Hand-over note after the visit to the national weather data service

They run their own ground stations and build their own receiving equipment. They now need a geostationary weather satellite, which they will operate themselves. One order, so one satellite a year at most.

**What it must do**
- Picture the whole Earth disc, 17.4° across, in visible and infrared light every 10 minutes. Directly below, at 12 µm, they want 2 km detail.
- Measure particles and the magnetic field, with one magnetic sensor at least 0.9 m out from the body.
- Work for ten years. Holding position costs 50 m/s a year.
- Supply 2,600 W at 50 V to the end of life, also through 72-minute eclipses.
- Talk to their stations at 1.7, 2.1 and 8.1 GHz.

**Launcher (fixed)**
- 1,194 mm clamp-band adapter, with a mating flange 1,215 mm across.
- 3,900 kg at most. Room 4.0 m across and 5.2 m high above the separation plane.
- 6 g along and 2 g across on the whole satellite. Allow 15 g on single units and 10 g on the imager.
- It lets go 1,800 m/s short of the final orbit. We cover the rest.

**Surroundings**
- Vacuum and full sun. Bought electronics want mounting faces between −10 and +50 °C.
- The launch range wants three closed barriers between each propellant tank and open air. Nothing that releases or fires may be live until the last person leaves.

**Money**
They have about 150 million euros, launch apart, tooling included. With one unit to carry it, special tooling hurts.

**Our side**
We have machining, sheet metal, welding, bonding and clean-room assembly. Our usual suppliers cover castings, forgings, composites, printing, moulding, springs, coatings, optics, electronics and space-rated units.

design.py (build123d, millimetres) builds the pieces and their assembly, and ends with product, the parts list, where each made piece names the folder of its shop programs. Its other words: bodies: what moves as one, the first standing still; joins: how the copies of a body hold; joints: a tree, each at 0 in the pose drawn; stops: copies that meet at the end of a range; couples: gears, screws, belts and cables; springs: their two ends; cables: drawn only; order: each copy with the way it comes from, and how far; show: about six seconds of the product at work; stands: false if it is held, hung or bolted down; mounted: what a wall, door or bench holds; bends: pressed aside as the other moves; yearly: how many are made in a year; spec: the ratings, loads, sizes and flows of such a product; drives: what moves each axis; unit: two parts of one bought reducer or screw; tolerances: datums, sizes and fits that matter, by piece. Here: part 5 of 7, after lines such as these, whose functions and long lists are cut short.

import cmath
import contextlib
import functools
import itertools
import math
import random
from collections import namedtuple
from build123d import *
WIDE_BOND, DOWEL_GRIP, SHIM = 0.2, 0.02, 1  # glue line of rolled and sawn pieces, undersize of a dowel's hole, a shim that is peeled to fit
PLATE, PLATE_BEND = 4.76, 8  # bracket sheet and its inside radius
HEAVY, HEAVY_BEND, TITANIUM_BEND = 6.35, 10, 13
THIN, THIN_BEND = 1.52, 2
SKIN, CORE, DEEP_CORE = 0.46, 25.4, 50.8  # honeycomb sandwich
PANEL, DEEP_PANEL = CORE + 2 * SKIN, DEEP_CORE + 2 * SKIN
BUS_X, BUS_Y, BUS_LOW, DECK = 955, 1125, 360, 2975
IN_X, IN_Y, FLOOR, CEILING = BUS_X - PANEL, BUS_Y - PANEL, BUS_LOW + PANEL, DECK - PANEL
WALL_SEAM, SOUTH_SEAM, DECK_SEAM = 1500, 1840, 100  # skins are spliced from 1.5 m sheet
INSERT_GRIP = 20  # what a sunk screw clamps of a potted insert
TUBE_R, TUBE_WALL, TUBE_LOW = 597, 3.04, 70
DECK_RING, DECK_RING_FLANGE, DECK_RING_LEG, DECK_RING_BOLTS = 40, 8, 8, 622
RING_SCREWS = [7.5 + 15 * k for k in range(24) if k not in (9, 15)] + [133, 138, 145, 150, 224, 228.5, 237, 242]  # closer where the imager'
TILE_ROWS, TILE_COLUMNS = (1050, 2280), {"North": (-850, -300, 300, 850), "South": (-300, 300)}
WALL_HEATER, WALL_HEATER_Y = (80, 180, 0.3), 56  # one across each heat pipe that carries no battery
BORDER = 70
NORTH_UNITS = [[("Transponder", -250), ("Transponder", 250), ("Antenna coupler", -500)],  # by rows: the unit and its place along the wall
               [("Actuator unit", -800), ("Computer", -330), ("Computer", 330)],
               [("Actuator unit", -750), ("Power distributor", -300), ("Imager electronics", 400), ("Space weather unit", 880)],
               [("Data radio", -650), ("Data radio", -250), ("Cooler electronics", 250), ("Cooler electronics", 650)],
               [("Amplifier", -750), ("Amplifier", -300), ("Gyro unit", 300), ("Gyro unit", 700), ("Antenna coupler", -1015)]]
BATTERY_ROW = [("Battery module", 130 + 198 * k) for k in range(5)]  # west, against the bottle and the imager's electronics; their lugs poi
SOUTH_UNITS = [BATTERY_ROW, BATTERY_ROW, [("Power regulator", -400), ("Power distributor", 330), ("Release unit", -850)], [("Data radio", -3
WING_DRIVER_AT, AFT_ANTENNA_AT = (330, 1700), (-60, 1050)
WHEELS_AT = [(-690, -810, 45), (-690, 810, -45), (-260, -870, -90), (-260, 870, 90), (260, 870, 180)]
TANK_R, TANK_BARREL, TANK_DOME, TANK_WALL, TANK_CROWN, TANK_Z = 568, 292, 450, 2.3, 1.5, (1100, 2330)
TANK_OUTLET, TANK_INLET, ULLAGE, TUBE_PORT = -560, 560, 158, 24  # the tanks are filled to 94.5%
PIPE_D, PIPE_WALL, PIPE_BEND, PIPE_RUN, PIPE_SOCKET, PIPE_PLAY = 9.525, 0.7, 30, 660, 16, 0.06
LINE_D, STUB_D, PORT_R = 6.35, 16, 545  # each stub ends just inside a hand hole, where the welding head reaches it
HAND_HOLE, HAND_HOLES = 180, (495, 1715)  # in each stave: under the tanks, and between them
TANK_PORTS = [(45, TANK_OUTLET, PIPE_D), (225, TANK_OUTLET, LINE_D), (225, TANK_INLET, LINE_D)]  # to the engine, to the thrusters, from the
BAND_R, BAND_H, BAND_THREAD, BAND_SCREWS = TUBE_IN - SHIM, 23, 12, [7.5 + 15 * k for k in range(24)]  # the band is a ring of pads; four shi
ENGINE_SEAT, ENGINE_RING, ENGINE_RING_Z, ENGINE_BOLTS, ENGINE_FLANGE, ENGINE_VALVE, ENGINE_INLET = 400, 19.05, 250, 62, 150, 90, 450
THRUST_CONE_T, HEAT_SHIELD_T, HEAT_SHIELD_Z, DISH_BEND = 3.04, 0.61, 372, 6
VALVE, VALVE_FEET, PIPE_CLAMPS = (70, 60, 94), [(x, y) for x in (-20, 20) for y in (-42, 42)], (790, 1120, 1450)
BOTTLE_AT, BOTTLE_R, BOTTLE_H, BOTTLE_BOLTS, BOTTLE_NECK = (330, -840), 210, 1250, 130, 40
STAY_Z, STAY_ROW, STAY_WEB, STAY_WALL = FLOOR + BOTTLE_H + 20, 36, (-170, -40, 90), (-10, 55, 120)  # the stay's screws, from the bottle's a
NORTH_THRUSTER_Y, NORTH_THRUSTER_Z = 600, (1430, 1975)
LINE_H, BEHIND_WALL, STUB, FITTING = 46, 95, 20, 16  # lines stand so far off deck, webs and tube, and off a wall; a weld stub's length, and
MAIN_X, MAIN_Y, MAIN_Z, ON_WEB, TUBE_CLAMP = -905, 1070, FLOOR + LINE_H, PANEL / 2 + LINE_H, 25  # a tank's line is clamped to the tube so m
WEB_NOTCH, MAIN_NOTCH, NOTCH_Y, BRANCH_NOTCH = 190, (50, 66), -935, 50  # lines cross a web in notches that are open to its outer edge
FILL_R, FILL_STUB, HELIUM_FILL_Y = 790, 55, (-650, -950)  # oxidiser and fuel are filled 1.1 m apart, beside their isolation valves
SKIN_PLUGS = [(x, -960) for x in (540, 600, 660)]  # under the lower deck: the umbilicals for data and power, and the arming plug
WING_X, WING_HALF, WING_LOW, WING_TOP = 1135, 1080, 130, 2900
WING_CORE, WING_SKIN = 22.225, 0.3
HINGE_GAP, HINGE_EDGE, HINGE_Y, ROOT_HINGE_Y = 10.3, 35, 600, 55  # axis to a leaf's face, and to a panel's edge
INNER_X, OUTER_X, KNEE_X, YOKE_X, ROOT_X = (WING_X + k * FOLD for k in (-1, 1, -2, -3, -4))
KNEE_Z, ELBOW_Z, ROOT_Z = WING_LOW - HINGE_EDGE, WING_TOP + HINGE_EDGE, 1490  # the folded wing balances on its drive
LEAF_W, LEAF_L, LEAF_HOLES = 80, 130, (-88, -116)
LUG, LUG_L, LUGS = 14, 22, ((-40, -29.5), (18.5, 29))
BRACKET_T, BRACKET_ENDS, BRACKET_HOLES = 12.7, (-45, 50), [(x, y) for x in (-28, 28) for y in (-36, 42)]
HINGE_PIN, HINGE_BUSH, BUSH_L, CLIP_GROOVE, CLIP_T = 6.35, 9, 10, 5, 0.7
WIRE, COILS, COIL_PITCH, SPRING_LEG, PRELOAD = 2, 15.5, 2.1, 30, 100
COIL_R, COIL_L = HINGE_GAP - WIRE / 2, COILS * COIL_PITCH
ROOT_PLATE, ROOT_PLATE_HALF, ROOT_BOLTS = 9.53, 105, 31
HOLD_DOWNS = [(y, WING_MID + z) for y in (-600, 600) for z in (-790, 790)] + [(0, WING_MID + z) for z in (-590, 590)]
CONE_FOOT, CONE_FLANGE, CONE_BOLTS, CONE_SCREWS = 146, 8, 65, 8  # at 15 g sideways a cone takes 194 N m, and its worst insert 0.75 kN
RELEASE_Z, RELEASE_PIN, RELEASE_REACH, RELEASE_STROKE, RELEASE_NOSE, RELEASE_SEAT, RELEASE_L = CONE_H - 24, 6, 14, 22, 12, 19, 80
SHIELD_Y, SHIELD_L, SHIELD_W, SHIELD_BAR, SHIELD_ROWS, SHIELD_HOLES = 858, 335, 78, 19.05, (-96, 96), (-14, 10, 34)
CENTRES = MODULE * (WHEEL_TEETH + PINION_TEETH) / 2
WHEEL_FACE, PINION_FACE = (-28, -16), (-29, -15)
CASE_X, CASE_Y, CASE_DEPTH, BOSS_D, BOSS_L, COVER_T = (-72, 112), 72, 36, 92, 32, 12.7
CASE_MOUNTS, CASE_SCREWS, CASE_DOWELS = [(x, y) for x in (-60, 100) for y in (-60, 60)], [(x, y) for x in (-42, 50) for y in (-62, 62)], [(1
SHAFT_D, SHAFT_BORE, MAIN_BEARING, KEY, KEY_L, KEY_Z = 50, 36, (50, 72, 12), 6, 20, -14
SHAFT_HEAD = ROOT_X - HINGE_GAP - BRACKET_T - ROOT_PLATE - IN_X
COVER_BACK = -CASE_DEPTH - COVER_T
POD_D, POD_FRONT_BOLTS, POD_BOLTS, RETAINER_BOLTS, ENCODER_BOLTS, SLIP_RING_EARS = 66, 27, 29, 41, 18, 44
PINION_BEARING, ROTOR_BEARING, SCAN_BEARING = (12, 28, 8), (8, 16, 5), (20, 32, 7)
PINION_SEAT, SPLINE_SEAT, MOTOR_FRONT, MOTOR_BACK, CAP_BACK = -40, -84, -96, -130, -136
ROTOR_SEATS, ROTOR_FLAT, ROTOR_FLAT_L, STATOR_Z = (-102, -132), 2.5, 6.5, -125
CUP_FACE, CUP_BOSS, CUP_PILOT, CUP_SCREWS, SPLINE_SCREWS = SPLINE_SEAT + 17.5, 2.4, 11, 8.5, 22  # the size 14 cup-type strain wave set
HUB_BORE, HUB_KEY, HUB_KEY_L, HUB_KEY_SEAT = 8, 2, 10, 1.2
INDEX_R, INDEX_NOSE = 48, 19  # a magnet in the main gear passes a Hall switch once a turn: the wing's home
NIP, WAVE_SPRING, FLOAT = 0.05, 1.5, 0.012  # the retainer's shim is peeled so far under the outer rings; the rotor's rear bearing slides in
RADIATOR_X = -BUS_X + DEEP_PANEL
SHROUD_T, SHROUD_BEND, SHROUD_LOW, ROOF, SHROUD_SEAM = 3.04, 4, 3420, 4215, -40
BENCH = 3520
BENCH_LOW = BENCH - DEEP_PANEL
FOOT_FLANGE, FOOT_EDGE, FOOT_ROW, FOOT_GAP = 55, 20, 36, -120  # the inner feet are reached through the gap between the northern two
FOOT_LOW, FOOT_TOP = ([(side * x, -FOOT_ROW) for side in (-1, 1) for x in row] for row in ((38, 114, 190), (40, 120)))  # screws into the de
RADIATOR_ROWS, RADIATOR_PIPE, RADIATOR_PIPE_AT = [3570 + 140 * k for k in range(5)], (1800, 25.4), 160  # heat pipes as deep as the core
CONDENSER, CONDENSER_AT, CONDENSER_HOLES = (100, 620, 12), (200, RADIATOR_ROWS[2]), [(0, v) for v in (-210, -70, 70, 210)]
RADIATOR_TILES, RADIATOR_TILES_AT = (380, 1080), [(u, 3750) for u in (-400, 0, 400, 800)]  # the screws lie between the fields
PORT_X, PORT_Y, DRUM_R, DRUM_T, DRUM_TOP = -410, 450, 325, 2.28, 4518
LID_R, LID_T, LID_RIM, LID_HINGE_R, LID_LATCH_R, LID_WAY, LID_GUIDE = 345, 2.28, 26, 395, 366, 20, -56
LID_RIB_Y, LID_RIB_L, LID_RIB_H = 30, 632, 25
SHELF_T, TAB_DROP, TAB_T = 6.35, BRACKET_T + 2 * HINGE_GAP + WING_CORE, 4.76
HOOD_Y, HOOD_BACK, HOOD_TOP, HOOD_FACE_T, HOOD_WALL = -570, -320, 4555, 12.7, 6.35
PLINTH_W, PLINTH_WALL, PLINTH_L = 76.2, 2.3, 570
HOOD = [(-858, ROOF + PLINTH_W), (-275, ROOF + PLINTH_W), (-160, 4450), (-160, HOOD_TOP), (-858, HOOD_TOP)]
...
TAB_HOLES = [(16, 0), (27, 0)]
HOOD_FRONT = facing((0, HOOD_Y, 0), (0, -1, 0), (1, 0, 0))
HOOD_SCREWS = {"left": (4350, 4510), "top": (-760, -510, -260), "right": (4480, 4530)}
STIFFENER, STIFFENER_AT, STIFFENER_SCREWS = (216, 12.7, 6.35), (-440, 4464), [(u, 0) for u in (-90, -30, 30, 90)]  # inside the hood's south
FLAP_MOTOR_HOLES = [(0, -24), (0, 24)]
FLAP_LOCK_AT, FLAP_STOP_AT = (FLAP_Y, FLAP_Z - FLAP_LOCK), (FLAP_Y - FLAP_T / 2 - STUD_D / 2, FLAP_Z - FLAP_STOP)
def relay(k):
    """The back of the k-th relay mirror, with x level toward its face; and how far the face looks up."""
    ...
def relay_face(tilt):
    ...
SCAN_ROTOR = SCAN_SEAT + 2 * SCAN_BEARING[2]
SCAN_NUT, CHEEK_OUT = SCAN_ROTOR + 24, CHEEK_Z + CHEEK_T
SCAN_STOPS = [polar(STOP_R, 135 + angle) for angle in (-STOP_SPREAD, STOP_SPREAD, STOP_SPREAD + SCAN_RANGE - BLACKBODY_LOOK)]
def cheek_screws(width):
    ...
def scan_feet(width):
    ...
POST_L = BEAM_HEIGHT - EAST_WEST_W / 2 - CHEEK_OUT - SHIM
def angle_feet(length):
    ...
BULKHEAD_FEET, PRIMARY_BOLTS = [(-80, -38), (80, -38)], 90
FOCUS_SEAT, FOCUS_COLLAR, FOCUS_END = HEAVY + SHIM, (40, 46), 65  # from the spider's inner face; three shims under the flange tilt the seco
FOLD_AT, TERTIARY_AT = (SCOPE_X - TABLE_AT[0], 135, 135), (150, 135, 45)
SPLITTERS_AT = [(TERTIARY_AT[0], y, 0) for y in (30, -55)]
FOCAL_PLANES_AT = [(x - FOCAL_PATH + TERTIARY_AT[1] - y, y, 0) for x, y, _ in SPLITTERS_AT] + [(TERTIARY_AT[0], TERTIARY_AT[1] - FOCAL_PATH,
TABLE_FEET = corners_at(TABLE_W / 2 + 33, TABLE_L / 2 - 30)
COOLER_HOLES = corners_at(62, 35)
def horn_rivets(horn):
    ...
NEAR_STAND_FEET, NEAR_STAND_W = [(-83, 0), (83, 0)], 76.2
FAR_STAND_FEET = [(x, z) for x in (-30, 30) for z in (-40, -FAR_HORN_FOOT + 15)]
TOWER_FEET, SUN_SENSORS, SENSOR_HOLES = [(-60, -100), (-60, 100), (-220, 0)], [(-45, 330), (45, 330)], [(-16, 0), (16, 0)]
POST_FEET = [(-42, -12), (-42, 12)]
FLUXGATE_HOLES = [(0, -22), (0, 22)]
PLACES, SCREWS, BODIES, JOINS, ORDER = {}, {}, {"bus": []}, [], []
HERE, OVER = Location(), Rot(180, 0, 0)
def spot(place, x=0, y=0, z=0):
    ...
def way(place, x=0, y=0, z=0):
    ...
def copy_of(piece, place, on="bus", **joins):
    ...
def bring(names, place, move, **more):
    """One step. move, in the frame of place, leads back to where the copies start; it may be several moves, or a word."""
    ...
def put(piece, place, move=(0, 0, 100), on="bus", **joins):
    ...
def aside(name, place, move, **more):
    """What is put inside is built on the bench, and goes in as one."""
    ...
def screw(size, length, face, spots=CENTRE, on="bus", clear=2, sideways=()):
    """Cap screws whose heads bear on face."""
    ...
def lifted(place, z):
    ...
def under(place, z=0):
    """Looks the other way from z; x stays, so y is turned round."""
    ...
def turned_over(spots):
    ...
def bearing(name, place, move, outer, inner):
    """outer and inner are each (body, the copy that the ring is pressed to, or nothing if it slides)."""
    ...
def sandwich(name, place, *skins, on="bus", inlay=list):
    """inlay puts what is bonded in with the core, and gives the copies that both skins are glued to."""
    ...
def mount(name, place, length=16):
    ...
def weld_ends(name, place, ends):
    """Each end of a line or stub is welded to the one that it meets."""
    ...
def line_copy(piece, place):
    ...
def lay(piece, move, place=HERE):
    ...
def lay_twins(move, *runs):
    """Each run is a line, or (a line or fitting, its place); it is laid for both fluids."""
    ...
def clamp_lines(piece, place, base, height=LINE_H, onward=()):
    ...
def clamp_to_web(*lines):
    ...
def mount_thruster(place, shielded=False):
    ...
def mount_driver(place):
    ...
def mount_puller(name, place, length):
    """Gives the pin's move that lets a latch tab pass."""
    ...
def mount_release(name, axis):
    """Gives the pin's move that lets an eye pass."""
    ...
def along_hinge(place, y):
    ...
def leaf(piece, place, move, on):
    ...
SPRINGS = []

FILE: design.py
def wind_spring(place, first, second):
    with aside("spring", place, (40, 0, 0)):
        put("Spring arbor", along_hinge(place, 0.5 - LUGS[1][0]), on=first)
        name = put("Hinge spring", place, (0, 60, 0), first)
    SPRINGS.append({"copy": name, "from": [first, spot(place, -COIL_R, COIL_L / 2, -SPRING_LEG)], "to": [second, spot(place, COIL_R, -COIL_L / 2, -SPRING_LEG)]})


def pin_hinge(place, on, end=-1):
    axis = along_hinge(place, 0)
    put("Hinge pin", axis, (0, 0, end * (LEAF_W + 10)), on)
    for z in (-CLIP_Y - CLIP_T, CLIP_Y):
        put("Retaining ring", lifted(axis, z) * SECOND, (-12, 0, 0), on)


def mount_bracket(piece, place, first, second):
    name = leaf(piece, place, (50, 0, 0), first)
    screw(5, 20, place * BRACKET_FACE.location, BRACKET_HOLES, first)
    wind_spring(place, first, second)
    return name


def fit_doublers(z):
    """They narrow the bore, so they are lowered in after all that lies below them."""
    for k, stave in enumerate(STAVES):
        angle = 45 + 90 * k
        put("Hand hole doubler", Pos(0, 0, z) * Rot(0, 0, angle), [(-10, 0, 0), (0, 0, CEILING)], glue=stave)
        for face in doubler_rivets(angle, z):
            put("Doubler rivet", face.location, (0, 0, 15))


SECOND = Rot(0, 0, 180)

# ---- central tube, tanks and engine
put("Launcher ring", HERE)
with aside("tube", HERE, (0, 0, 100)):
    STAVES = [put("Stave", Rot(0, 0, 90 * k), (200, 200, 0), glue="Launcher ring-1") for k in range(4)]
    JOINS.extend([a, b, "weld"] for a, b in around(STAVES))
    CHANNELS = [put("Web channel", Rot(0, 0, 90 * k) * Pos(TUBE_R, 0, FLOOR) * Rot(0, 0, -90), (0, 600, 0), weld=[STAVES[k], STAVES[k - 1]]) for k in range(4)]
    with aside("lower deck", HERE, (0, 0, -FLOOR)):
        LOWER_DECK = sandwich("Lower deck", PANELS["Lower deck"].place, "Lower deck north skin", "Lower deck south skin")
    put("Deck ring", Pos(0, 0, BUS_LOW), (0, 0, -FLOOR), glue=STAVES)
    screw(5, 30, Pos(0, 0, BUS_LOW + INSERT_GRIP), bolt_circle(DECK_RING_BOLTS, 12, RING_SCREWS[0]))
put("Engine ring", Pos(0, 0, ENGINE_RING_Z), (0, 0, CEILING), glue=STAVES)
FEEDS = [Rot(0, 0, 45 + 90 * k) for k in (0, 1)]
with aside("engine", HERE, (0, 0, CEILING)):
    put("Engine plate", under(HERE, CONE_TOP))
    put("Heat shield", under(HERE, HEAT_SHIELD_Z + HEAT_SHIELD_T))
    put("Engine washer", Pos(0, 0, CONE_TOP - THRUST_CONE_T) * Rot(0, 180, 0))
    put("Engine washer", Pos(0, 0, CONE_TOP))
    put("Main engine", ENGINE, (0, 0, -150))
    screw(6, 25, lifted(ENGINE, ENGINE_GRIP), bolt_circle(ENGINE_BOLTS, 4))
    ENGINE_PIPES = [put("Engine pipe", turn * radial(0, ENGINE_INLET, ENGINE_PIPE[0]).location, (0, 0, 30), weld="Main engine-1") for turn in FEEDS]
screw(6, 16, Pos(0, 0, ENGINE_RING_Z + HEAT_SHIELD_T + THRUST_CONE_T), ENGINE_RING_SCREWS)
for k, (z, pipe, turn) in enumerate(zip(TANK_Z, ("Oxidiser pipe", "Fuel pipe"), FEEDS)):
    fit_doublers(HAND_HOLES[k])
    put("Tank ring", Pos(0, 0, z - BAND_H / 2), (0, 0, CEILING), glue=STAVES)
    tank = put("Tank", Pos(0, 0, z) * Rot(0, 0, 90 * k), (0, 0, CEILING))
    weld_ends(tank, PLACES["Tank"][k], [(*polar(PORT_R - PIPE_SOCKET, angle), height) for angle, height, d in TANK_PORTS if d == LINE_D])
    bring([copy_of("Band shim", Pos(0, 0, z) * Rot(0, 0, 90 * n), glue=stave) for n, stave in enumerate(STAVES)], HERE, (0, 0, CEILING))
    for angle in BAND_SCREWS:
        screw(6, 14, radial(angle, z).location)
    clamps = [put("Pipe clamp", turn * radial(0, height).location, glue=STAVES[k]) for height in PIPE_CLAMPS if height < z + TANK_OUTLET]
    with aside("feed", turn, (150, 0, 0)):
        valve = put("Isolation valve", turn * Pos(PIPE_RUN, 0, FLOOR), weld=ENGINE_PIPES[k])
        put(pipe, turn, weld=[tank, valve], clamp=clamps)
    screw(5, 16, turn * Pos(PIPE_RUN, 0, FLOOR + UNIT_FOOT), VALVE_FEET)
    weld_ends(valve, turn, LINES["Fill line"][:1])
    lay("Fill line", (100, 0, 0), turn)
HELIUM_PORT = radial(315, TANK_Z[1] + TANK_INLET).location
put("Tube sleeve", HELIUM_PORT, (0, 0, 20), glue=STAVES[3])
put("Deck ring", Pos(0, 0, CEILING), glue=STAVES)

# ---- webs, wheels, helium and lines
WEB_SCREWS = [(side * x, 0) for side in (-1, 1) for x in (700, 860)] + [(0, side * y) for side in (-1, 1) for y in (750, 1000)]
WEBS = {}
for k, (side, channel) in enumerate(zip(("south", "west", "north", "east"), CHANNELS)):
    web, turn = ("Short web", "Long web")[k % 2], Rot(0, 0, 90 * k)
    with aside("web", turn, (600, 0, 0)):
        WEBS[side] = sandwich(web, turn * WEB, f"{web} skin")
    JOINS.extend([name, channel, "glue"] for name in WEBS[side].inner + WEBS[side].outer)
screw(5, 30, under(HERE, FLOOR - INSERT_GRIP), WEB_SCREWS)
FROM_EAST, FROM_WEST, FROM_NORTH = (0, -500, 0), (0, 300, 0), (-300, 0, 0)
for name, place in FLUID_PANELS.items():
    weld_ends(mount(name, place), HERE, [tip for tip, _ in PANEL_STUBS[name]])
OUT_OF_SOCKET = {side: (*polar(PIPE_SOCKET + 1, 270 + 45 * side), 0) for side in (-1, 1)}
lay("Oxidiser line", [OUT_OF_SOCKET[-1], (0, -200, 0), (-100, -400, 0)])
lay("Helium fill line", FROM_EAST)
for name, side in (("Fuel line", 1), ("Oxidiser helium line", -1)):
    lay(name, [OUT_OF_SOCKET[side], FROM_EAST])
lay("Fuel helium line", tuple(way(HELIUM_PORT, z=300)))
clamp_to_web(*(name for name in WEB_CLAMPS if name != "Bottle line"))
for fluid, at in FILL_VALVES.items():
    place = under(Pos(*at), BUS_LOW)
    weld_ends(put(f"{fluid} fill valve", place), place, [(0, 0, -FILL_STUB)])
    screw(4, 16, lifted(place, 4), SENSOR_HOLES)
WHEELS = {}
for k, (x, y, turn) in enumerate(WHEELS_AT, 1):
    foot = Pos(x, y, FLOOR) * Rot(0, 0, turn)
    top = foot * wedge_top(*WHEEL_WEDGE)
    put("Wheel bracket", foot)
    screw(5, 20, lifted(foot, HEAVY), wedge_feet(*WHEEL_WEDGE[:2], WHEEL_WEDGE_W))
    WHEELS[f"wheel {k}"] = top, [copy_of("Reaction wheel case", top), copy_of("Reaction wheel rotor", top, f"wheel {k}")]
    bring(WHEELS[f"wheel {k}"][1], HERE, [way(top, z=20), (0, 0, 170), (0, math.copysign(600, y), 0)])
    screw(5, 12, lifted(top, 6), corners_at(WHEEL_BOLTS, WHEEL_BOLTS), clear=140)
weld_ends(put("Helium bottle", Pos(*BOTTLE_AT, FLOOR), FROM_EAST), HERE, [(*BOTTLE_AT, BOTTLE_TIP)])
screw(5, 30, under(Pos(*BOTTLE_AT), FLOOR - INSERT_GRIP), bolt_circle(BOTTLE_BOLTS, 4, 45))
put("Bottle stay", Pos(*BOTTLE_AT, STAY_Z))
screw(5, 20, Pos(PANEL / 2 + HEAVY, BOTTLE_AT[1], STAY_Z + STAY_ROW) * Plane.YZ.location, [(y, 0) for y in STAY_WEB])
lay("Bottle line", (700, 0, 0))
clamp_to_web("Bottle line")


def tee(at, branch=(0, 0, -1), run=(1, 0, 0)):
    return "Weld tee", frame(at, branch, run)


def elbow(at):
    return "Weld elbow", frame(at, (0, 0, -1), (-1, 0, 0))


LOW_BRANCHES, HIGH_BRANCHES = ((RISER_X, ON_WEB, z) for z in NORTH_THRUSTER_Z)
UPPER = Pos(0, 0, NORTH_THRUSTER_Z[1] - NORTH_THRUSTER_Z[0])
lay_twins(FROM_EAST, "Supply line", tee(east(-ON_WEB), (0, 1, 0)), "Web main line", tee(east(ON_WEB), (0, 0, 1)), "East window line", "Long main line", elbow(east(AFT_THRUSTERS[2])),
          "East main line", tee(east(AFT_THRUSTERS[1])), "Short main line", tee(east(AFT_THRUSTERS[0])))
lay_twins(FROM_NORTH, "East corner line", tee(NORTH_TEE, (1, 0, 0), (0, 1, 0)), "West corner line")
lay_twins(FROM_WEST, "Lower riser line", tee(west(-AFT_THRUSTERS[2])), ("Long main line", SECOND), tee(west(-ON_WEB), (0, 0, 1)), "West main line", tee(west(-AFT_THRUSTERS[1])),
          ("Short main line", SECOND), elbow(west(-AFT_THRUSTERS[0])))
bring([line_copy(f"West {fluid.lower()} line", HERE) for fluid in FLUIDS], HERE, FROM_WEST)
lay_twins(FROM_NORTH, ("Weld cross", frame(LOW_BRANCHES, (0, 0, 1), (0, 1, 0))), "East branch line", "West branch line", "Upper riser line", tee(HIGH_BRANCHES, run=(0, 1, 0)),
          ("East branch line", UPPER), ("West branch line", UPPER))
for (side, stave), port in itertools.product(((-1, STAVES[2]), (1, STAVES[3])), (TANK_OUTLET, TANK_INLET)):
    clamp_lines("Line clamp", radial(270 + side * TUBE_CLAMP, TANK_Z[side > 0] + port).location * Rot(0, 0, -90), stave)
for x, y, turn in [(x, side * MAIN_Y, 0) for side, run in ((-1, "east"), (1, "west")) for x in DECK_CLAMPS[run]] + [(MAIN_X, y, -90) for y in DECK_CLAMPS["north"]]:
    clamp_lines("Twin clamp", Pos(x, y, FLOOR) * Rot(0, 0, turn), LOWER_DECK.outer[x > DECK_SEAM])
for (side, web), z in itertools.product(((1, "east"), (-1, "west")), WINDOW_CLAMPS):
    clamp_lines("Twin clamp", web_face(side, -side * MAIN_Y, z) * Rot(0, 0, -90), WEBS[web].inner)
clamp_lines("Twin clamp", web_face(-1, NOTCH_Y, SUPPLY_CLAMP) * Rot(0, 0, -90), WEBS["east"].outer)
for z in RISER_CLAMPS:
    clamp_lines("Twin clamp", frame((RISER_X, PANEL / 2, z), (0, 1, 0), (0, 0, 1)), WEBS["north"].outer)
for turn, x in itertools.product((0, 180), AFT_THRUSTERS):
    place = Rot(0, 0, turn) * frame((x, -BUS_Y - AFT_THRUSTER_OUT, BUS_LOW), (0, 0, -1), (-1, 0, 0))
    with aside("aft thruster", place, (0, 0, 100)):
        outrigger = put("Outrigger", place)
        put("Thruster hanger", place, weld=outrigger)
        lay_twins([way(place, z=70), way(place, y=150)], ("Aft line", place))
        mount_thruster(frame(spot(place, z=AFT_DROP), (0, 0, -1), (0, 1, 0)), shielded=True)
    screw(5, 20, lifted(place, PLATE), OUTRIGGER_HOLES)
    put("Nozzle blanket", lifted(place, PLATE), "wound", glue=outrigger)
with aside("Earth deck", HERE, (0, 0, 100)):
    EARTH_DECK = sandwich("Earth deck", PANELS["Earth deck"].place, "Earth deck north skin", "Earth deck south skin",
                          inlay=lambda: [put("Hard point", place * Pos(0, -FOOT_ROW, SKIN - PANEL)) for place in IMAGER_FEET])
screw(5, 30, Pos(0, 0, CEILING + INSERT_GRIP), [polar(DECK_RING_BOLTS, angle) for angle in RING_SCREWS] + WEB_SCREWS)

# ---- wing drive
DRIVE = SOUTH * Pos(0, ROOT_Z)
MOTOR = DRIVE * Pos(CENTRES, 0)


def build_stepper():
    housing = put("Motor housing", MOTOR)
    put("Stepper stator", lifted(MOTOR, STATOR_Z), (0, 0, -40), glue=housing)
    bearing("Rotor bearing", lifted(MOTOR, ROTOR_SEATS[0]), (0, 0, -45), ("bus", housing), ("drive rotor", "Rotor shaft-1"))
    with aside("rotor", MOTOR, (0, 0, -60)):
        shaft = put("Rotor shaft", MOTOR, on="drive rotor")
        put("Stepper rotor", lifted(MOTOR, STATOR_Z), (0, 0, -50), "drive rotor", glue=shaft)
    bearing("Rotor bearing", lifted(MOTOR, ROTOR_SEATS[1]), (0, 0, -25), ("bus", ()), ("drive rotor", shaft))
    with aside("motor cap", MOTOR, (0, 0, -30)):
        put("Motor cap", MOTOR)
        put("Wave spring", lifted(MOTOR, ROTOR_SEATS[1] - WAVE_SPRING), (0, 0, 15))
    put("Step disc", MOTOR, (0, 0, -20), "drive rotor", glue=shaft)
    put("Step encoder", MOTOR, (0, 0, -20))
    screw(3, 20, under(MOTOR, CAP_BACK - 14), bolt_circle(ENCODER_BOLTS, 2))
    put("Wave generator", MOTOR, (0, 0, 20), "drive rotor", glue=shaft)


def build_reducer():
    housing = put("Reducer housing", MOTOR)
    for k in range(2):
        bearing("Pinion bearing", lifted(MOTOR, PINION_NECK + k * PINION_BEARING[2]), (0, 0, 25), ("bus", housing), ("pinion", "Pinion-1"))
    put("Gear cover", DRIVE, (0, 0, 30))
    screw(4, 16, lifted(MOTOR, -CASE_DEPTH - 4.5), bolt_circle(POD_FRONT_BOLTS, 4, 45))
    put("Pinion", MOTOR, (0, 0, 50), "pinion")
    put("Hub key", MOTOR * frame((HUB_BORE / 2 - HUB_KEY_SEAT, 0, HUB_KEY_Z), (1, 0, 0), (0, 0, 1)), [(0, 0, 3), (-50, 0, 0)], "pinion")
    put("Flexspline hub", MOTOR, (0, 0, -45), "pinion")
    put("Pinion washer", under(MOTOR, HUB_END), (0, 0, 40), "pinion")
    screw(3, 8, under(MOTOR, HUB_END - 0.8), on="pinion", clear=25)
    put("Flexspline", MOTOR, (0, 0, -45), "pinion")
    screw(4, 10, under(MOTOR, CUP_FACE - CUP_BOSS), bolt_circle(CUP_SCREWS, 6, 30), "pinion", clear=25)
    put("Circular spline", lifted(MOTOR, SPLINE_SEAT - 6), (0, 0, -15))
    screw(3, 12, under(MOTOR, SPLINE_SEAT - 6), bolt_circle(SPLINE_SCREWS, 6))
    with aside("stepper", MOTOR, (0, 0, -20)):
        build_stepper()
    screw(3, 50, under(MOTOR, CAP_BACK), bolt_circle(POD_BOLTS, 4, 45))

def build_drive():
    case = put("Gear case", DRIVE)
    for k in (2, 1):
        bearing("Main bearing", lifted(DRIVE, BOSS_L - k * MAIN_BEARING[2]), (0, 0, 30), ("bus", case), ("wing shaft", "Wing shaft-1"))
    put("Retainer shim", lifted(DRIVE, BOSS_FACE))
    put("Bearing retainer", lifted(DRIVE, BOSS_L))
    screw(3, 12, lifted(DRIVE, BOSS_L + 6), bolt_circle(RETAINER_BOLTS, 4, 45))
    shaft = put("Wing shaft", DRIVE, on="wing shaft")
    put("Shaft spacer", DRIVE, (0, 0, -60), "wing shaft")
    put("Key", DRIVE * frame((3.5 - SHAFT_D / 2, 0, KEY_Z), (-1, 0, 0), (0, 0, 1)), [(0, 0, 4), (-50, 0, 0)], "wing shaft")
    gear = put("Main gear", DRIVE * SECOND, (0, 0, -50), "wing shaft")
    put("Index magnet", DRIVE * Pos(-INDEX_R, 0, WHEEL_FACE[0]), (0, 0, -15), "wing shaft", glue=gear)
    put("Lock nut", lifted(DRIVE, WHEEL_FACE[0] - 11), (0, 0, -20), "wing shaft")
    for x, y in CASE_DOWELS:
        put("Case dowel", DRIVE * Pos(x, y, -CASE_DEPTH - 10), (0, 0, -15), press=case)
    with aside("reducer", DRIVE, (0, 0, -40)):
        build_reducer()
    screw(4, 20, under(DRIVE, COVER_BACK), CASE_SCREWS)
    bring([copy_of("Slip ring stator", DRIVE), copy_of("Slip ring rotor", DRIVE, "wing shaft", glue=shaft)], DRIVE, (0, 0, -40))
    screw(4, 12, under(DRIVE, COVER_BACK - 4), SLIP_RING_HOLES)
    put("Index sensor", DRIVE * Pos(-INDEX_R, 0, COVER_BACK), (0, 0, -25))


DECK_EDGES = FLOOR - PANEL / 2, CEILING + PANEL / 2
WEB_EDGE = [(0, v) for v in (490, 610, 760, 865, 1010, 1110, 1260, 1360, 1620, 1760, 1920, 2030, 2190, 2330, 2470, 2600, 2770, 2890)]  # between heat pipes and hold-downs; 0.9 kN each at 6 g
SIDE_SCREWS = [(u, v) for u in range(-900, 901, 200) for v in DECK_EDGES] + WEB_EDGE
IMAGER_EDGE = [(u, DECK_EDGES[1]) for u in range(-400, 601, 200)]  # more in the north wall, beside the imager's feet
CORNER_SCREWS = [(side * (IN_Y + PANEL / 2), v) for side in (-1, 1) for v in (700, 1350, 2000, 2650)]
END_SCREWS = [(u, v) for u in (-790, -250, 250, 790) for v in DECK_EDGES] + WEB_EDGE[1::2]
WALLS = {}
for name, place, units in (("North", NORTH, NORTH_UNITS), ("South", SOUTH, SOUTH_UNITS)):
    with aside(f"{name.lower()} wall", place, (0, 0, 350)):
        WALLS[name] = sandwich(name, place, f"{name} lower skin", f"{name} upper skin")
        for u, v in itertools.product(TILE_COLUMNS[name], TILE_ROWS):
            put("Mirror tiles", place * Pos(u, v, PANEL), glue=WALLS[name].outer[v > WALL_SEAM])
        for v, row in zip(PANELS[name].pipes, units):
            for unit, u in row:
                mount(unit, under(place * Pos(u, v)) * Rot(0, 0, 90 * (row is BATTERY_ROW)))
            if row is not BATTERY_ROW:
                put("Wall heater", frame((place.position.X, WALL_HEATER_Y, v), way(place, z=-1), (0, 1, 0)), glue=WALLS[name].inner[v > WALL_SEAM])
        if name == "North":
            for u, v in NORTH_THRUSTERS:
                mount_thruster(place * Pos(u, v, PANEL) * Rot(0, 0, 90))
        else:
            with aside("wing drive", DRIVE, (0, 0, -120)):
                build_drive()
            screw(5, 60, under(DRIVE, COVER_BACK), CASE_MOUNTS)
            mount_driver(under(place * Pos(*WING_DRIVER_AT)))
    screw(5, 30, lifted(place, INSERT_GRIP), SIDE_SCREWS + IMAGER_EDGE * (name == "North"))
for side, z in itertools.product((-1, 1), NORTH_THRUSTER_Z):
    clamp_lines("Tall clamp", frame((-IN_X, side * BRANCH_CLAMP, z), (1, 0, 0), (0, 1, 0)), WALLS["North"].inner[z > WALL_SEAM], BEHIND_WALL, [(0, 0, 150), (side * 1000, 0, 0)])
for name, place in (("East", EAST), ("West", WEST)):
    with aside(f"{name.lower()} wall", place, (0, 0, 100)):
        WALLS[name] = sandwich(name, place, f"{name} lower skin", f"{name} upper skin")
        put("Plume shield", place * Pos(*WINDOW_AT, PANEL))
        mount_thruster(place * Pos(*WINDOW_AT, PANEL + THIN))
    screw(5, 30, lifted(place, INSERT_GRIP), END_SCREWS + [(BOTTLE_AT[0] + x, STAY_Z + STAY_ROW) for x in STAY_WALL] * (name == "East"))
for name, place in (("North", NORTH), ("South", SOUTH)):
    screw(5, 30, lifted(place, INSERT_GRIP), CORNER_SCREWS)
    put("Border blanket", lifted(place, PANEL), (0, 0, 200), glue=WALLS[name].outer)
put("Corner blanket", NORTH * Pos(BUS_Y - BORDER / 2, DECK - 100, PANEL + CLOTH), "wound", sew="Border blanket-1")
for side in ("east", "west"):
    put(f"South {side} blanket", lifted(SOUTH, PANEL), (0, 0, 200), glue=WALLS["South"].outer)
AFT_ANTENNA = Pos(*AFT_ANTENNA_AT, BUS_LOW) * Rot(0, 180, 0)
put("Command antenna", AFT_ANTENNA, (0, 200, 0))
screw(4, 16, lifted(AFT_ANTENNA, 4), SENSOR_HOLES)
for piece, (x, y) in zip(["Umbilical socket"] * 2 + ["Arming plug"], SKIN_PLUGS):
    put(piece, under(Pos(x, y), BUS_LOW))
    screw(4, 16, under(Pos(x, y), BUS_LOW - 4), SENSOR_HOLES)
put("Aft blanket", under(HERE, BUS_LOW), "wound", glue=LOWER_DECK.inner)

# ---- on the east and west walls
EAST_FACE, WEST_FACE = lifted(EAST, PANEL), lifted(WEST, PANEL)
for u, v in MAGNETOMETERS_AT:
    mount("Magnetoresistive sensor", EAST_FACE * Pos(u, v))
mount("Charging monitor", WEST_FACE * Pos(*MONITOR_AT[:2]))
FIN = EAST_FACE * Pos(*FIN_AT) * Rot(0, 0, FIN_WAY)
put("Fin post", FIN)
screw(5, 20, lifted(FIN, HEAVY), POST_FEET)
put("Fin blanket", EAST_FACE, "wound", glue=WALLS["East"].outer[0])
FIN_TOP = FIN * Pos(FIN_LEAN + 20, 0, FIN_H) * Rot(0, 0, 90)
put("Sun sensor", FIN_TOP)
screw(4, 10, lifted(FIN_TOP, 4), SENSOR_HOLES)
BOOM_HINGE = frame((BOOM_X, -BUS_Y - BRACKET_T - HINGE_GAP, BOOM_Z), (0, 0, -1), (0, -1, 0))
BOOM = BOOM_HINGE * frame((HINGE_GAP + WING_CORE + BOOM_W / 2, 0, 0), (0, 0, -1), (1, 0, 0))
BOOM_FRONT = BOOM * frame((BOOM_W / 2, 0, 0), (1, 0, 0), (0, 1, 0))
BOOM_LATCH = EAST_FACE * Pos(BOOM_X, BOOM_Z + BOOM_LOCK) * Rot(0, 0, -90)
BOOM_STOP = mount_bracket("Stop bracket", BOOM_HINGE, "bus", "boom")
with aside("boom", BOOM_HINGE, (100, 0, 0), aside=mount_puller("boom pin", BOOM_LATCH, 16)):
    put("Boom", BOOM, on="boom")
    BOOM_LEAF = leaf("Hinge leaf", BOOM_HINGE * SECOND, (50, 0, 0), "boom")
    screw(5, 10, lifted(BOOM_FRONT, BOOM_WALL - BOOM_W), [(0, -z) for z in LEAF_HOLES], "boom", clear=BOOM_W)
    put("Latch tab", lifted(BOOM_LATCH, TAB_DROP), (0, 0, -50), "boom")
    screw(4, 6, lifted(BOOM_LATCH, TAB_DROP + BOOM_WALL), TAB_HOLES, "boom", clear=BOOM_W)
    for z in BOOM_SENSORS:
        place = BOOM_FRONT * Pos(0, z)
        name = put("Sensor plate", place, on="boom")
        screw(4, 6, under(place, -BOOM_WALL), FLUXGATE_HOLES, "boom", clear=BOOM_W)
        put("Fluxgate", lifted(place, PLATE), on="boom", glue=name)
        put("Fluxgate blanket", lifted(place, PLATE), on="boom", glue=name)
pin_hinge(BOOM_HINGE, "bus")


# ---- horns, masts and sensors on the deck
def cap_horn(name, horn, place, flare):
    cap = put(f"{name} cap", place, glue=flare)
    put(f"{name} ring", lifted(place, FILM), glue=cap)
    bring([copy_of("Rivet", place * Pos(x, y, FILM + HORN_T)) for x, y in horn_rivets(horn)], place, (0, 0, 10))


def mount_small_horn(name, horn, z):
    place = Pos(horn.x, horn.y, z) * Rot(0, 0, 90)
    flare = put(name, place)
    screw(4, 6, lifted(place, HORN_T), bolt_circle(22, 3))
    put("Horn feed", lifted(place, HORN_T), (0, 0, horn.height + 30), glue=flare)
    cap_horn(name, horn, lifted(place, horn.height), flare)


ON_DECK = Pos(0, 0, DECK)
mount("Imager interface unit", Pos(*POD_UNIT_AT[:2], DECK) * Rot(0, 0, POD_UNIT_AT[2]))
put("Deck blanket", ON_DECK, (0, 0, 600), glue=EARTH_DECK.outer)
put("Pod foot blanket", ON_DECK, (0, 0, 600), glue=EARTH_DECK.outer[0])
put("Pod blanket", lifted(ON_DECK, POD_Z[0]), (0, 0, 400), sew="Pod foot blanket-1")
put("Harness blanket", ON_DECK, (0, 0, 700), glue=EARTH_DECK.outer[0])
for name, horn in (("S horn", S_HORN), ("L horn", L_HORN)):
    place = Pos(horn.x, horn.y, DECK)
    with aside("horn", place, (0, 0, 100)):
        base = put(f"{name} base", place)
        barrel = put(f"{name} barrel", lifted(place, HORN_BASE), weld=base)
        flare = put(f"{name} flare", lifted(place, horn.height - horn.flare), weld=barrel)
        put(f"{name} feed", lifted(place, HORN_BASE), (0, 0, horn.height + 30), glue=base)
        cap_horn(name, horn, lifted(place, horn.height), flare)
    for k in range(4):
        screw(5, 20, lifted(place, HORN_BASE) * Rot(0, 0, 45 + 90 * k), [(horn.throat + HORN_BOLTS, 0)], clear=150, sideways=[(160, 0, 0), (0, 0, 600)])
    put(f"{name} blanket", under(place, horn.height - HORN_T), "wound", glue=flare)
NEAR_STAND = Pos(NEAR_HORN.x, NEAR_HORN.y, DECK) * Rot(0, 0, 90)
put("Near horn stand", NEAR_STAND)
screw(5, 20, lifted(NEAR_STAND, PLATE), NEAR_STAND_FEET)
mount_small_horn("Near horn", NEAR_HORN, NEAR_HORN_Z)
FAR_STAND = Pos(FAR_HORN.x, BUS_Y, FAR_HORN_Z) * Rot(0, 0, 90)
put("Far horn stand", FAR_STAND, (100, 0, 0))
screw(5, 20, FAR_STAND * Plane.YZ.offset(PLATE).location, FAR_STAND_FEET)
mount_small_horn("Far horn", FAR_HORN, FAR_HORN_Z)
TOWER = Pos(TOWER_X, 0, DECK)
put("Tower frame", TOWER)
screw(5, 20, lifted(TOWER, PLATE), TOWER_FEET)
for y, z in SUN_SENSORS:
    place = TOWER * Plane.YZ.location * Pos(y, z)
    put("Sun sensor", place)
    screw(4, 8, lifted(place, 4), SENSOR_HOLES)
put("Tower blanket", lifted(TOWER, PLATE), glue="Tower frame-1")
MAST = Pos(*MAST_AT, DECK)
MAST_TOP = MAST * Pos(0, MAST_LEAN, MAST_H)
with aside("mast", MAST, (0, 150, 100)):
    foot = put("Mast foot", MAST)
    post = put("Mast post", MAST * Pos(0, MAST_LEAN / 2, MAST_H / 2) * Rot(0, 0, 90) * Rot(0, MAST_TILT, 0), weld=foot)
    put("Mast pad", lifted(MAST_TOP, -HEAVY), weld=post)
screw(5, 20, lifted(MAST, HEAVY), MAST_FEET)
put("Mast blanket", ON_DECK, "wound", glue=EARTH_DECK.outer[1])
put("Command antenna", MAST_TOP)
screw(4, 10, lifted(MAST_TOP, 4), SENSOR_HOLES)


def mount_wedge(face, x, y, turn):
    """Gives a tracker bracket's foot and its top."""
    foot = face * Pos(x, y) * Rot(0, 0, turn)
    put("Tracker bracket", foot)
    screw(5, 20, lifted(foot, HEAVY), wedge_feet(*TRACKER_WEDGE[:2], TRACKER_WEDGE_W))
    return foot, foot * wedge_top(*TRACKER_WEDGE)


TRACKERS = [mount_wedge(face, *at) for face, at in zip((ON_DECK, ON_DECK, WEST_FACE), (*TRACKERS_AT, WEST_TRACKER_AT))]
for _, top in TRACKERS:
    put("Star tracker", top)
    screw(5, 12, lifted(top, 6), corners_at(TRACKER_BOLTS, TRACKER_BOLTS))
DETECTORS = [mount_wedge(WEST_FACE, *at) for at in DETECTORS_AT]
for _, top in DETECTORS:
    mount("Particle detector", top, 10)

# ---- imager: bench, scanners and telescope
for place in IMAGER_FEET:
    put("Imager foot", place)
    screw(6, 20, lifted(place, HEAVY), FOOT_LOW, clear=100, sideways=[(0, -100, 0), (0, 0, 600)])
with aside("bench", HERE, (0, 0, 200)):
    sandwich("Bench", PANELS["Bench"].place, "Bench skin", inlay=lambda: [put("Bench hard point", place * Pos(0, -FOOT_ROW, BENCH_LOW - DECK + SKIN)) for place in IMAGER_FEET])
for place in IMAGER_FEET:
    face, row = under(place, BENCH_LOW - DECK - HEAVY), spot(place, y=-FOOT_ROW)[1]
    through_gap = [tuple(Plane(face).to_local_coords(face.position + Vector(leg))) for leg in ((0, FOOT_GAP - row, 0), (-600, 0, 0))]
    screw(6, 20, face, turned_over(FOOT_TOP), sideways=through_gap if place in INNER_FEET else ())
SCANNERS = {"north-south mirror": frame((PORT_X, PORT_Y, BEAM), (0, 1, 0), (0, 0, 1)), "east-west mirror": frame((SCOPE_X, PORT_Y, BEAM), (0, 0, -1), (0, -1, 0))}


def build_scanner(name, width, stop):
    body = f"{name.lower()} mirror"
    place = SCANNERS[body]
    put(f"{name} scan mirror", place * Rot(0, 0, 45) * frame((0, -MIRROR_AXIS, 0), (0, -1, 0), (1, 0, 0)), on=body)
    for end, turn, rotor, stator, length in ((lifted(place, width / 2), 45, "Scan disc", "Scan reader", 14), (under(place, -width / 2), -45, "Scan rotor", "Scan stator", 19)):
        trunnion = put("Trunnion", end * Rot(0, 0, turn), (0, 0, 20), body)
        screw(5, 16, lifted(end, 6) * Rot(0, 0, turn), bolt_circle(TRUNNION_BOLTS, 2), body)
        with aside("cheek", end, (0, 0, 100)):
            cheek = put("Scan cheek", end)
            for x, y in [SCAN_STOPS[0], SCAN_STOPS[stop]] * (turn > 0):
                put("Stop pin", end * Pos(x, y, CHEEK_Z + STOP_SUNK - STOP_L), (0, 0, -15), press=cheek)
        for k in range(2):
            bearing("Scan bearing", lifted(end, SCAN_SEAT + k * SCAN_BEARING[2]), (0, 0, 60), ("bus", cheek), (body, trunnion))
        put(rotor, lifted(end, SCAN_ROTOR), (0, 0, 50), body)
        put("Trunnion nut", lifted(end, SCAN_NUT), (0, 0, 20), body)
        with aside("cup", end, (0, 0, 50)):
            cup = put("Scan cup", end)
            put(stator, lifted(end, SCAN_NUT - 1 - length), (0, 0, -30), glue=cup)
        screw(4, 16, lifted(end, CHEEK_OUT + 5), bolt_circle(CUP_BOLTS, 4, 45))
    base = place * frame((-CHEEK_REACH, 0, 0), (-1, 0, 0), (0, 0, 1))
    put(f"{name} scan base", base)
    screw(6, 16, lifted(base, SCAN_BACK_T - 6.5), cheek_screws(width))
    return base


UPRIGHT = frame((0, 0, 0), (0, -1, 0), (1, 0, 0))
SCAN_FOOT = Pos(SCOPE_X, PORT_Y + BEAM_HEIGHT, BENCH) * Rot(0, 0, 90)
with aside("east-west scanner", HERE, (0, 0, 600)):
    base = build_scanner("East-west", EAST_WEST_W, 1)
    put("Scan foot", SCAN_FOOT * UPRIGHT, (50, 0, 0))
    screw(6, 20, under(base), scan_feet(EAST_WEST_W)[1:3])
screw(6, 20, lifted(SCAN_FOOT, ANGLE_T), angle_feet(CHEEK_W))
for x, y in SCAN_POSTS:
    place = under(SCANNERS["east-west mirror"], BEAM_HEIGHT) * Pos(x, y)
    put("Scan post", place, (0, math.copysign(50, y), 0))
    put("Peel shim", lifted(place, POST_L), (0, math.copysign(50, y), 0))
    screw(6, 120, lifted(place, POST_L + SHIM + CHEEK_T), clear=10, sideways=[(0, -200, 0)])
with aside("north-south scanner", HERE, [(100, 0, 0), (0, 0, 600)]):
    base = build_scanner("North-south", NORTH_SOUTH_W, 2)
    put("Blackbody", under(base), (0, -350, 0))
    screw(6, 16, lifted(base, SCAN_BACK_T - 6.5), BLACKBODY_HOLES)
screw(6, 25, under(base), scan_feet(NORTH_SOUTH_W))
BULKHEADS = Pos(SCOPE_X, PRIMARY_Y, BENCH), Pos(SCOPE_X, SPIDER_Y, BENCH) * SECOND
PRIMARY, SECONDARY = (place * Pos(0, 0, BEAM_HEIGHT) * UPRIGHT for place in BULKHEADS)
with aside("telescope", HERE, (0, 0, 600)):
    put("Primary bulkhead", BULKHEADS[0])
    mirror = put("Primary mirror", PRIMARY * Rot(0, 180, 0))
    put("Primary baffle", under(PRIMARY, HEAVY), (0, 0, 60), glue=mirror)
    screw(6, 16, lifted(PRIMARY, HEAVY), bolt_circle(PRIMARY_BOLTS, 3, 90))
    for x, y in corners_at(METERING, METERING):
        put("Metering rod", under(PRIMARY * Pos(x, y)))
    screw(6, 16, lifted(PRIMARY, HEAVY), corners_at(METERING, METERING))
    with aside("spider", SECONDARY, (0, 0, 100)):
        put("Spider", BULKHEADS[1])
        bring([copy_of("Peel shim", SECONDARY * Pos(x, y, HEAVY)) for x, y in bolt_circle(FOCUS_BOLTS, 3, 90)], SECONDARY, (0, 0, 20))
        FOCUS_DRIVE = [copy_of("Focus actuator case", SECONDARY), copy_of("Focus actuator rod", SECONDARY, "secondary")]
        bring(FOCUS_DRIVE, SECONDARY, (0, 0, 40))
        screw(6, 12, lifted(SECONDARY, FOCUS_SEAT + 5), bolt_circle(FOCUS_BOLTS, 3, 90))
        put("Secondary hood", under(SECONDARY, -FOCUS_GAP), on="secondary")
        put("Secondary mirror", under(SECONDARY, -FOCUS_GAP - HOOD_FLOOR), on="secondary")
    screw(6, 16, lifted(SECONDARY, HEAVY), corners_at(METERING, METERING))
for place in BULKHEADS:
    screw(6, 20, lifted(place, HEAVY), BULKHEAD_FEET)
TABLE = Pos(*TABLE_AT, BENCH)


def on_table(x, y, turn):
    return TABLE * Pos(x, y, TABLE_H) * Rot(0, 0, turn)


for x, y in COOLERS_AT:
    put("Cryocooler", Pos(x, y, BENCH), (0, 0, 500))
    screw(5, 20, Pos(x, y, BENCH + 6), COOLER_HOLES)
with aside("aft optics", HERE, (0, 0, 500)):
    put("Aft table", TABLE)
    put("Fold mirror", on_table(*FOLD_AT))
    screw(5, 12, under(on_table(*FOLD_AT), -HEAVY), turned_over(FOLD_HOLES))
    stand = on_table(*TERTIARY_AT) * Pos(SMALL_MIRROR_T, 0)
    put("Mirror stand", stand * UPRIGHT, (0, 100, 0))
    screw(6, 14, lifted(stand, ANGLE_T), angle_feet(STAND_L))
    back = stand * frame((0, 0, BEAM_HEIGHT - TABLE_H), (1, 0, 0), (0, 1, 0))
    put("Tertiary mirror", under(back), (0, 0, 30))
    screw(6, 16, lifted(back, ANGLE_T))
    for at in FOCAL_PLANES_AT:
        mount("Focal plane", on_table(*at), 10)
    for at in SPLITTERS_AT:
        put("Beam splitter", on_table(*at), glue="Aft table-1")
screw(6, 20, lifted(TABLE, HEAVY), TABLE_FEET)
mount("Sensor electronics", Pos(*SENSOR_UNIT_AT, BENCH) * Rot(0, 0, 90))
for x, y in BENCH_DRIVERS_AT:
    mount_driver(Pos(x, y, BENCH))

# ---- imager: its housing is welded, painted and equipped on the bench, and lifts off as one
ROOF_BAR_Z, ON_ROOF = ROOF - SHROUD_T - SHIELD_BAR / 2, Pos(0, 0, ROOF)
PORT, FLAP = Pos(PORT_X, PORT_Y, DRUM_TOP) * Rot(0, 0, LID_WAY), Pos(sum(DUCT_X) / 2, FLAP_Y, FLAP_Z) * UPRIGHT
LID_HINGE = PORT * frame((-LID_HINGE_R, 0, LID_T - HINGE_GAP), (-1, 0, 0), (0, 0, 1))
LID_LATCH = PORT * Pos(LID_LATCH_R, 0, -TAB_DROP) * Rot(0, 0, 90)
FLAP_MOTOR, FLAP_LOCK_FACE, FLAP_STOP_FACE = (frame((DUCT_X[1] + HOOD_WALL, *at), (1, 0, 0), (0, 0, 1)) for at in ((FLAP_Y, FLAP_Z), FLAP_LOCK_AT, FLAP_STOP_AT))

with aside("imager housing", HERE, (0, 0, 900)):
    put("East shroud", HERE)
    put("West shroud", HERE, (100, 100, 0), weld="East shroud-1")
    roof = put("Imager roof", lifted(ON_ROOF, -SHROUD_T), weld=["East shroud-1", "West shroud-1"])
    put("Roof bar", Pos(RADIATOR_X, 0, ROOF_BAR_Z), (-50, 0, 0), weld=roof)
    for k, piece in enumerate(("Pick-off bracket", "Relay bracket")):
        put(piece, relay(k)[0], (0, 0, -100), weld=roof)
    drum = put("Drum", lifted(PORT, ROOF - DRUM_TOP), weld=roof)
    put("Hinge shelf", PORT * Pos(0, 0, LID_T - 2 * HINGE_GAP - BRACKET_T) * SECOND, (100, 0, 0), weld=drum)
    put("Latch shelf", lifted(PORT, -TAB_DROP), (100, 0, 0), weld=drum)
    put("Lid guide", Pos(PORT_X, PORT_Y, DRUM_TOP) * Rot(0, 0, LID_GUIDE) * Pos(DRUM_R, 0), (50, 0, 0), weld=drum)
    for angle, z in TIE_MOUNTS:
        put("Tie mount", Pos(PORT_X, PORT_Y) * radial(angle, z, DRUM_R).location, (0, 0, 30), glue=drum)
    back = put("Hood back", Pos(0, HOOD_BACK + HOOD_WALL) * UPRIGHT, (0, 100, 0), weld=roof)
    plinth = put("Hood plinth", frame(((HOOD[0][0] + HOOD[1][0]) / 2, HOOD_Y + PLINTH_W, ROOF + PLINTH_W / 2), (1, 0, 0), (0, 1, 0)), (0, 100, 0), weld=roof)
    side = put("Hood side", HERE, weld=[back, plinth])
    face = Plane.YZ.offset(HOOD[3][0]).location * Pos(*STIFFENER_AT)
    put("Hood stiffener", lifted(face, -THIN - STIFFENER[2]), (0, 120, 0))
    screw(3, 8, face, STIFFENER_SCREWS)
    wing = put("Hood wing", HERE, (-200, 0, 0), weld=[back, side])
    top = put("Hood top", Pos(0, 0, HOOD_TOP - THIN), weld=[back, side, wing])
    sides = [put("Duct side", Plane.YZ.offset(x).location, (100, 0, 0), weld=back) for x in (DUCT_X[0] - HOOD_WALL, DUCT_X[1])]
    put("Hood face", HOOD_FRONT.location, [(0, 0, 100), (0, 400, 0)])
    for x, facing_x, holes in ((HOOD[0][0], -1, HOOD_SCREWS["left"]), (HOOD[3][0], 1, HOOD_SCREWS["right"])):
        screw(4, 8, frame((x, HOOD_Y + HOOD_FACE_T / 2, 0), (facing_x, 0, 0), (0, 0, 1)), [(z, 0) for z in holes])
    bring([copy_of("Roof sleeve", Pos(x, y, ROOF - SHROUD_T), glue=roof) for x, y in ROOF_PORTS], HERE, (0, 0, 20))
    for place, tilt in map(relay, (0, 1)):
        back = place * relay_face(tilt).location
        put("Relay mirror", back, (0, 0, 30))
        screw(6, 16, under(back, -PLATE))
    with aside("flap", HERE, (0, 300, 0)):
        flap = put("Flap", FLAP, on="flap")
        put("Flap blanket", Pos(0, FLAP_Y - FLAP_T / 2, FLAP_Z) * UPRIGHT, on="flap", glue=flap)
    put("Flap bush", frame((DUCT_X[0], FLAP_Y, FLAP_Z), (-1, 0, 0), (0, 0, 1)), (0, 0, 20), press=sides[0])
    put("Flap pivot", frame((DUCT_X[0] + 18, FLAP_Y, FLAP_Z), (-1, 0, 0), (0, 0, 1)), (0, 0, 35), "flap", press=flap)
    bring([copy_of("Flap motor", FLAP_MOTOR), copy_of("Flap motor shaft", FLAP_MOTOR, "flap")], FLAP_MOTOR, (0, 0, 40))
    screw(4, 10, lifted(FLAP_MOTOR, 4), [(u - 10, v) for u, v in FLAP_MOTOR_HOLES], clear=400)
    put("Set screw", Pos(DUCT_X[1] - 10.5, FLAP_Y, FLAP_Z + FLAP_PIN / 2 + 4.5), (0, 0, 15), "flap")
    FLAP_STOP_PIN = put("Stop pin", lifted(FLAP_STOP_FACE, -STOP_L), (0, 0, 35), press=sides[1])
    mount_release("flap pin", lifted(FLAP_LOCK_FACE, -RELEASE_SEAT))
    with aside("duct roof", HERE, (0, 100, 100)):
        name = put("Duct roof", HERE, glue=sides)
        put("Diffuser", Pos(DIFFUSER_X, DUCT_END, DIFFUSER_Z) * UPRIGHT, (0, 0, 30), glue=name)
    LID_STOP = mount_bracket("Cover bracket", LID_HINGE, "bus", "port cover")
    with aside("port cover", HERE, (0, 0, 100), aside=mount_puller("cover pin", LID_LATCH, 10)):
        lid = put("Lid", PORT, on="port cover")
        put("Lid rim", under(PORT), on="port cover", weld=lid)
        for side in (-1, 1):
            put("Lid rib", PORT * frame((0, side * LID_RIB_Y - PLATE / 2, 0), (0, 1, 0), (1, 0, 0)), (0, 50, 0), "port cover", weld=lid)
        LID_LEAF = leaf("Cover leaf", LID_HINGE * SECOND, (-50, 0, 0), "port cover")
        screw(5, 12, under(PORT), [(-LID_HINGE_R - z, 0) for z in LEAF_HOLES], "port cover")
        put("Latch tab", lifted(LID_LATCH, TAB_DROP), (0, 0, -50), "port cover")
        screw(4, 8, lifted(LID_LATCH, TAB_DROP + LID_T), TAB_HOLES, "port cover")
        put("Leaf blanket", LID_HINGE * SECOND * LEAF_BACK.location, on="port cover", glue=LID_LEAF)
        put("Lid blanket", lifted(PORT, LID_T), on="port cover", glue=lid)
    pin_hinge(LID_HINGE, "bus")
for k, places in SHROUD_SCREWS.items():
    face, spots = shroud_side(k)[1], [(u, BENCH - DEEP_PANEL / 2) for u in places]
    bring([copy_of("Peel shim", face * Pos(u, v, -SHROUD_T - SHIM)) for u, v in spots], face, (0, -100, 0))
    screw(5, 20, face, spots)
put("Hood blanket", Pos(0, 0, HOOD_TOP), glue=top)
RADIATOR_PLACE, RADIATOR_FRONT = PANELS["Radiator"].place, Plane.YZ.offset(RADIATOR_X).location
with aside("radiator", RADIATOR_PLACE, (0, 0, 200)):
    RADIATOR_PANEL = sandwich("Radiator", RADIATOR_PLACE, "Radiator skin", inlay=lambda: [put("Radiator heat pipe", RADIATOR_PLACE * Pos(RADIATOR_PIPE_AT, v, SKIN)) for v in RADIATOR_ROWS])
    put("Condenser", under(RADIATOR_PLACE * Pos(*CONDENSER_AT)))
    screw(5, 30, RADIATOR_PLACE * Pos(*CONDENSER_AT, INSERT_GRIP), CONDENSER_HOLES)
    put("Radiator wing blanket", RADIATOR_FRONT, glue=RADIATOR_PANEL.inner)
    put("Radiator top blanket", RADIATOR_FRONT, glue=RADIATOR_PANEL.inner)
screw(5, 30, lifted(RADIATOR_PLACE, INSERT_GRIP), [(u, v) for u in ROOF_BAR_HOLES for v in (BENCH - DEEP_PANEL / 2, ROOF_BAR_Z)])
for u, v in RADIATOR_TILES_AT:
    put("Radiator tiles", RADIATOR_PLACE * Pos(u, v, DEEP_PANEL), glue=RADIATOR_PANEL.outer)
for k, name in enumerate(("east", "slant", "south", "corner", "west")):
    put(f"Imager {name} blanket", shroud_side(k)[1], [(0, 0, 10), (0, 900, 0)] if k < 2 else (0, 0, 60), glue=f"{'East' if k < 2 else 'West'} shroud-1")
for name in ("Roof front blanket", "Roof back blanket", "Tent blanket"):
    put(name, ON_ROOF, (0, 0, 450), glue=roof)
put("Skirt blanket", under(HERE, SHROUD_LOW), "wound", glue=["East shroud-1", "West shroud-1", EARTH_DECK.outer[0]])

# ---- wing
ROOT_HINGES = [Pos(ROOT_X, side * ROOT_HINGE_Y, ROOT_Z) for side in (-1, 1)]
YOKE_HINGES = [Pos(KNEE_X, side * HINGE_Y, KNEE_Z) * OVER for side in (-1, 1)]
PANEL_HINGES = [Pos(WING_X, side * HINGE_Y, ELBOW_Z) for side in (-1, 1)]
JUNCTIONS = {side: frame((WING_X + side * BUSH_TOP, 450, z), (-side, 0, 0), (0, 1, 0)) for side, z in ((-1, 330), (1, 2700))}
OUTWARD, FAR_END = Plane.YZ.location, frame((0, 0, 0), (0, 1, 0), (1, 0, 0))
PINS_BACK = {}
for k, (y, z) in enumerate(HOLD_DOWNS, 1):
    place = Pos(BUS_X, y, z) * OUTWARD * SECOND
    with aside("hold-down", place, (0, 0, 100)):
        put("Hold-down cone", place)
        PINS_BACK |= mount_release(f"hold-down pin {k}", place * RELEASE_AXIS.location)
    screw(5, 20, lifted(place, CONE_FLANGE), CONE_HOLES)
put("Root plate", lifted(DRIVE, SHAFT_HEAD), on="wing shaft")
screw(5, 16, lifted(DRIVE, SHAFT_HEAD + ROOT_PLATE - 5.5), bolt_circle(ROOT_BOLTS, 4, 45), "wing shaft")
ROOT_STOPS = [mount_bracket("Stop bracket", place, "wing shaft", "yoke") for place in ROOT_HINGES]
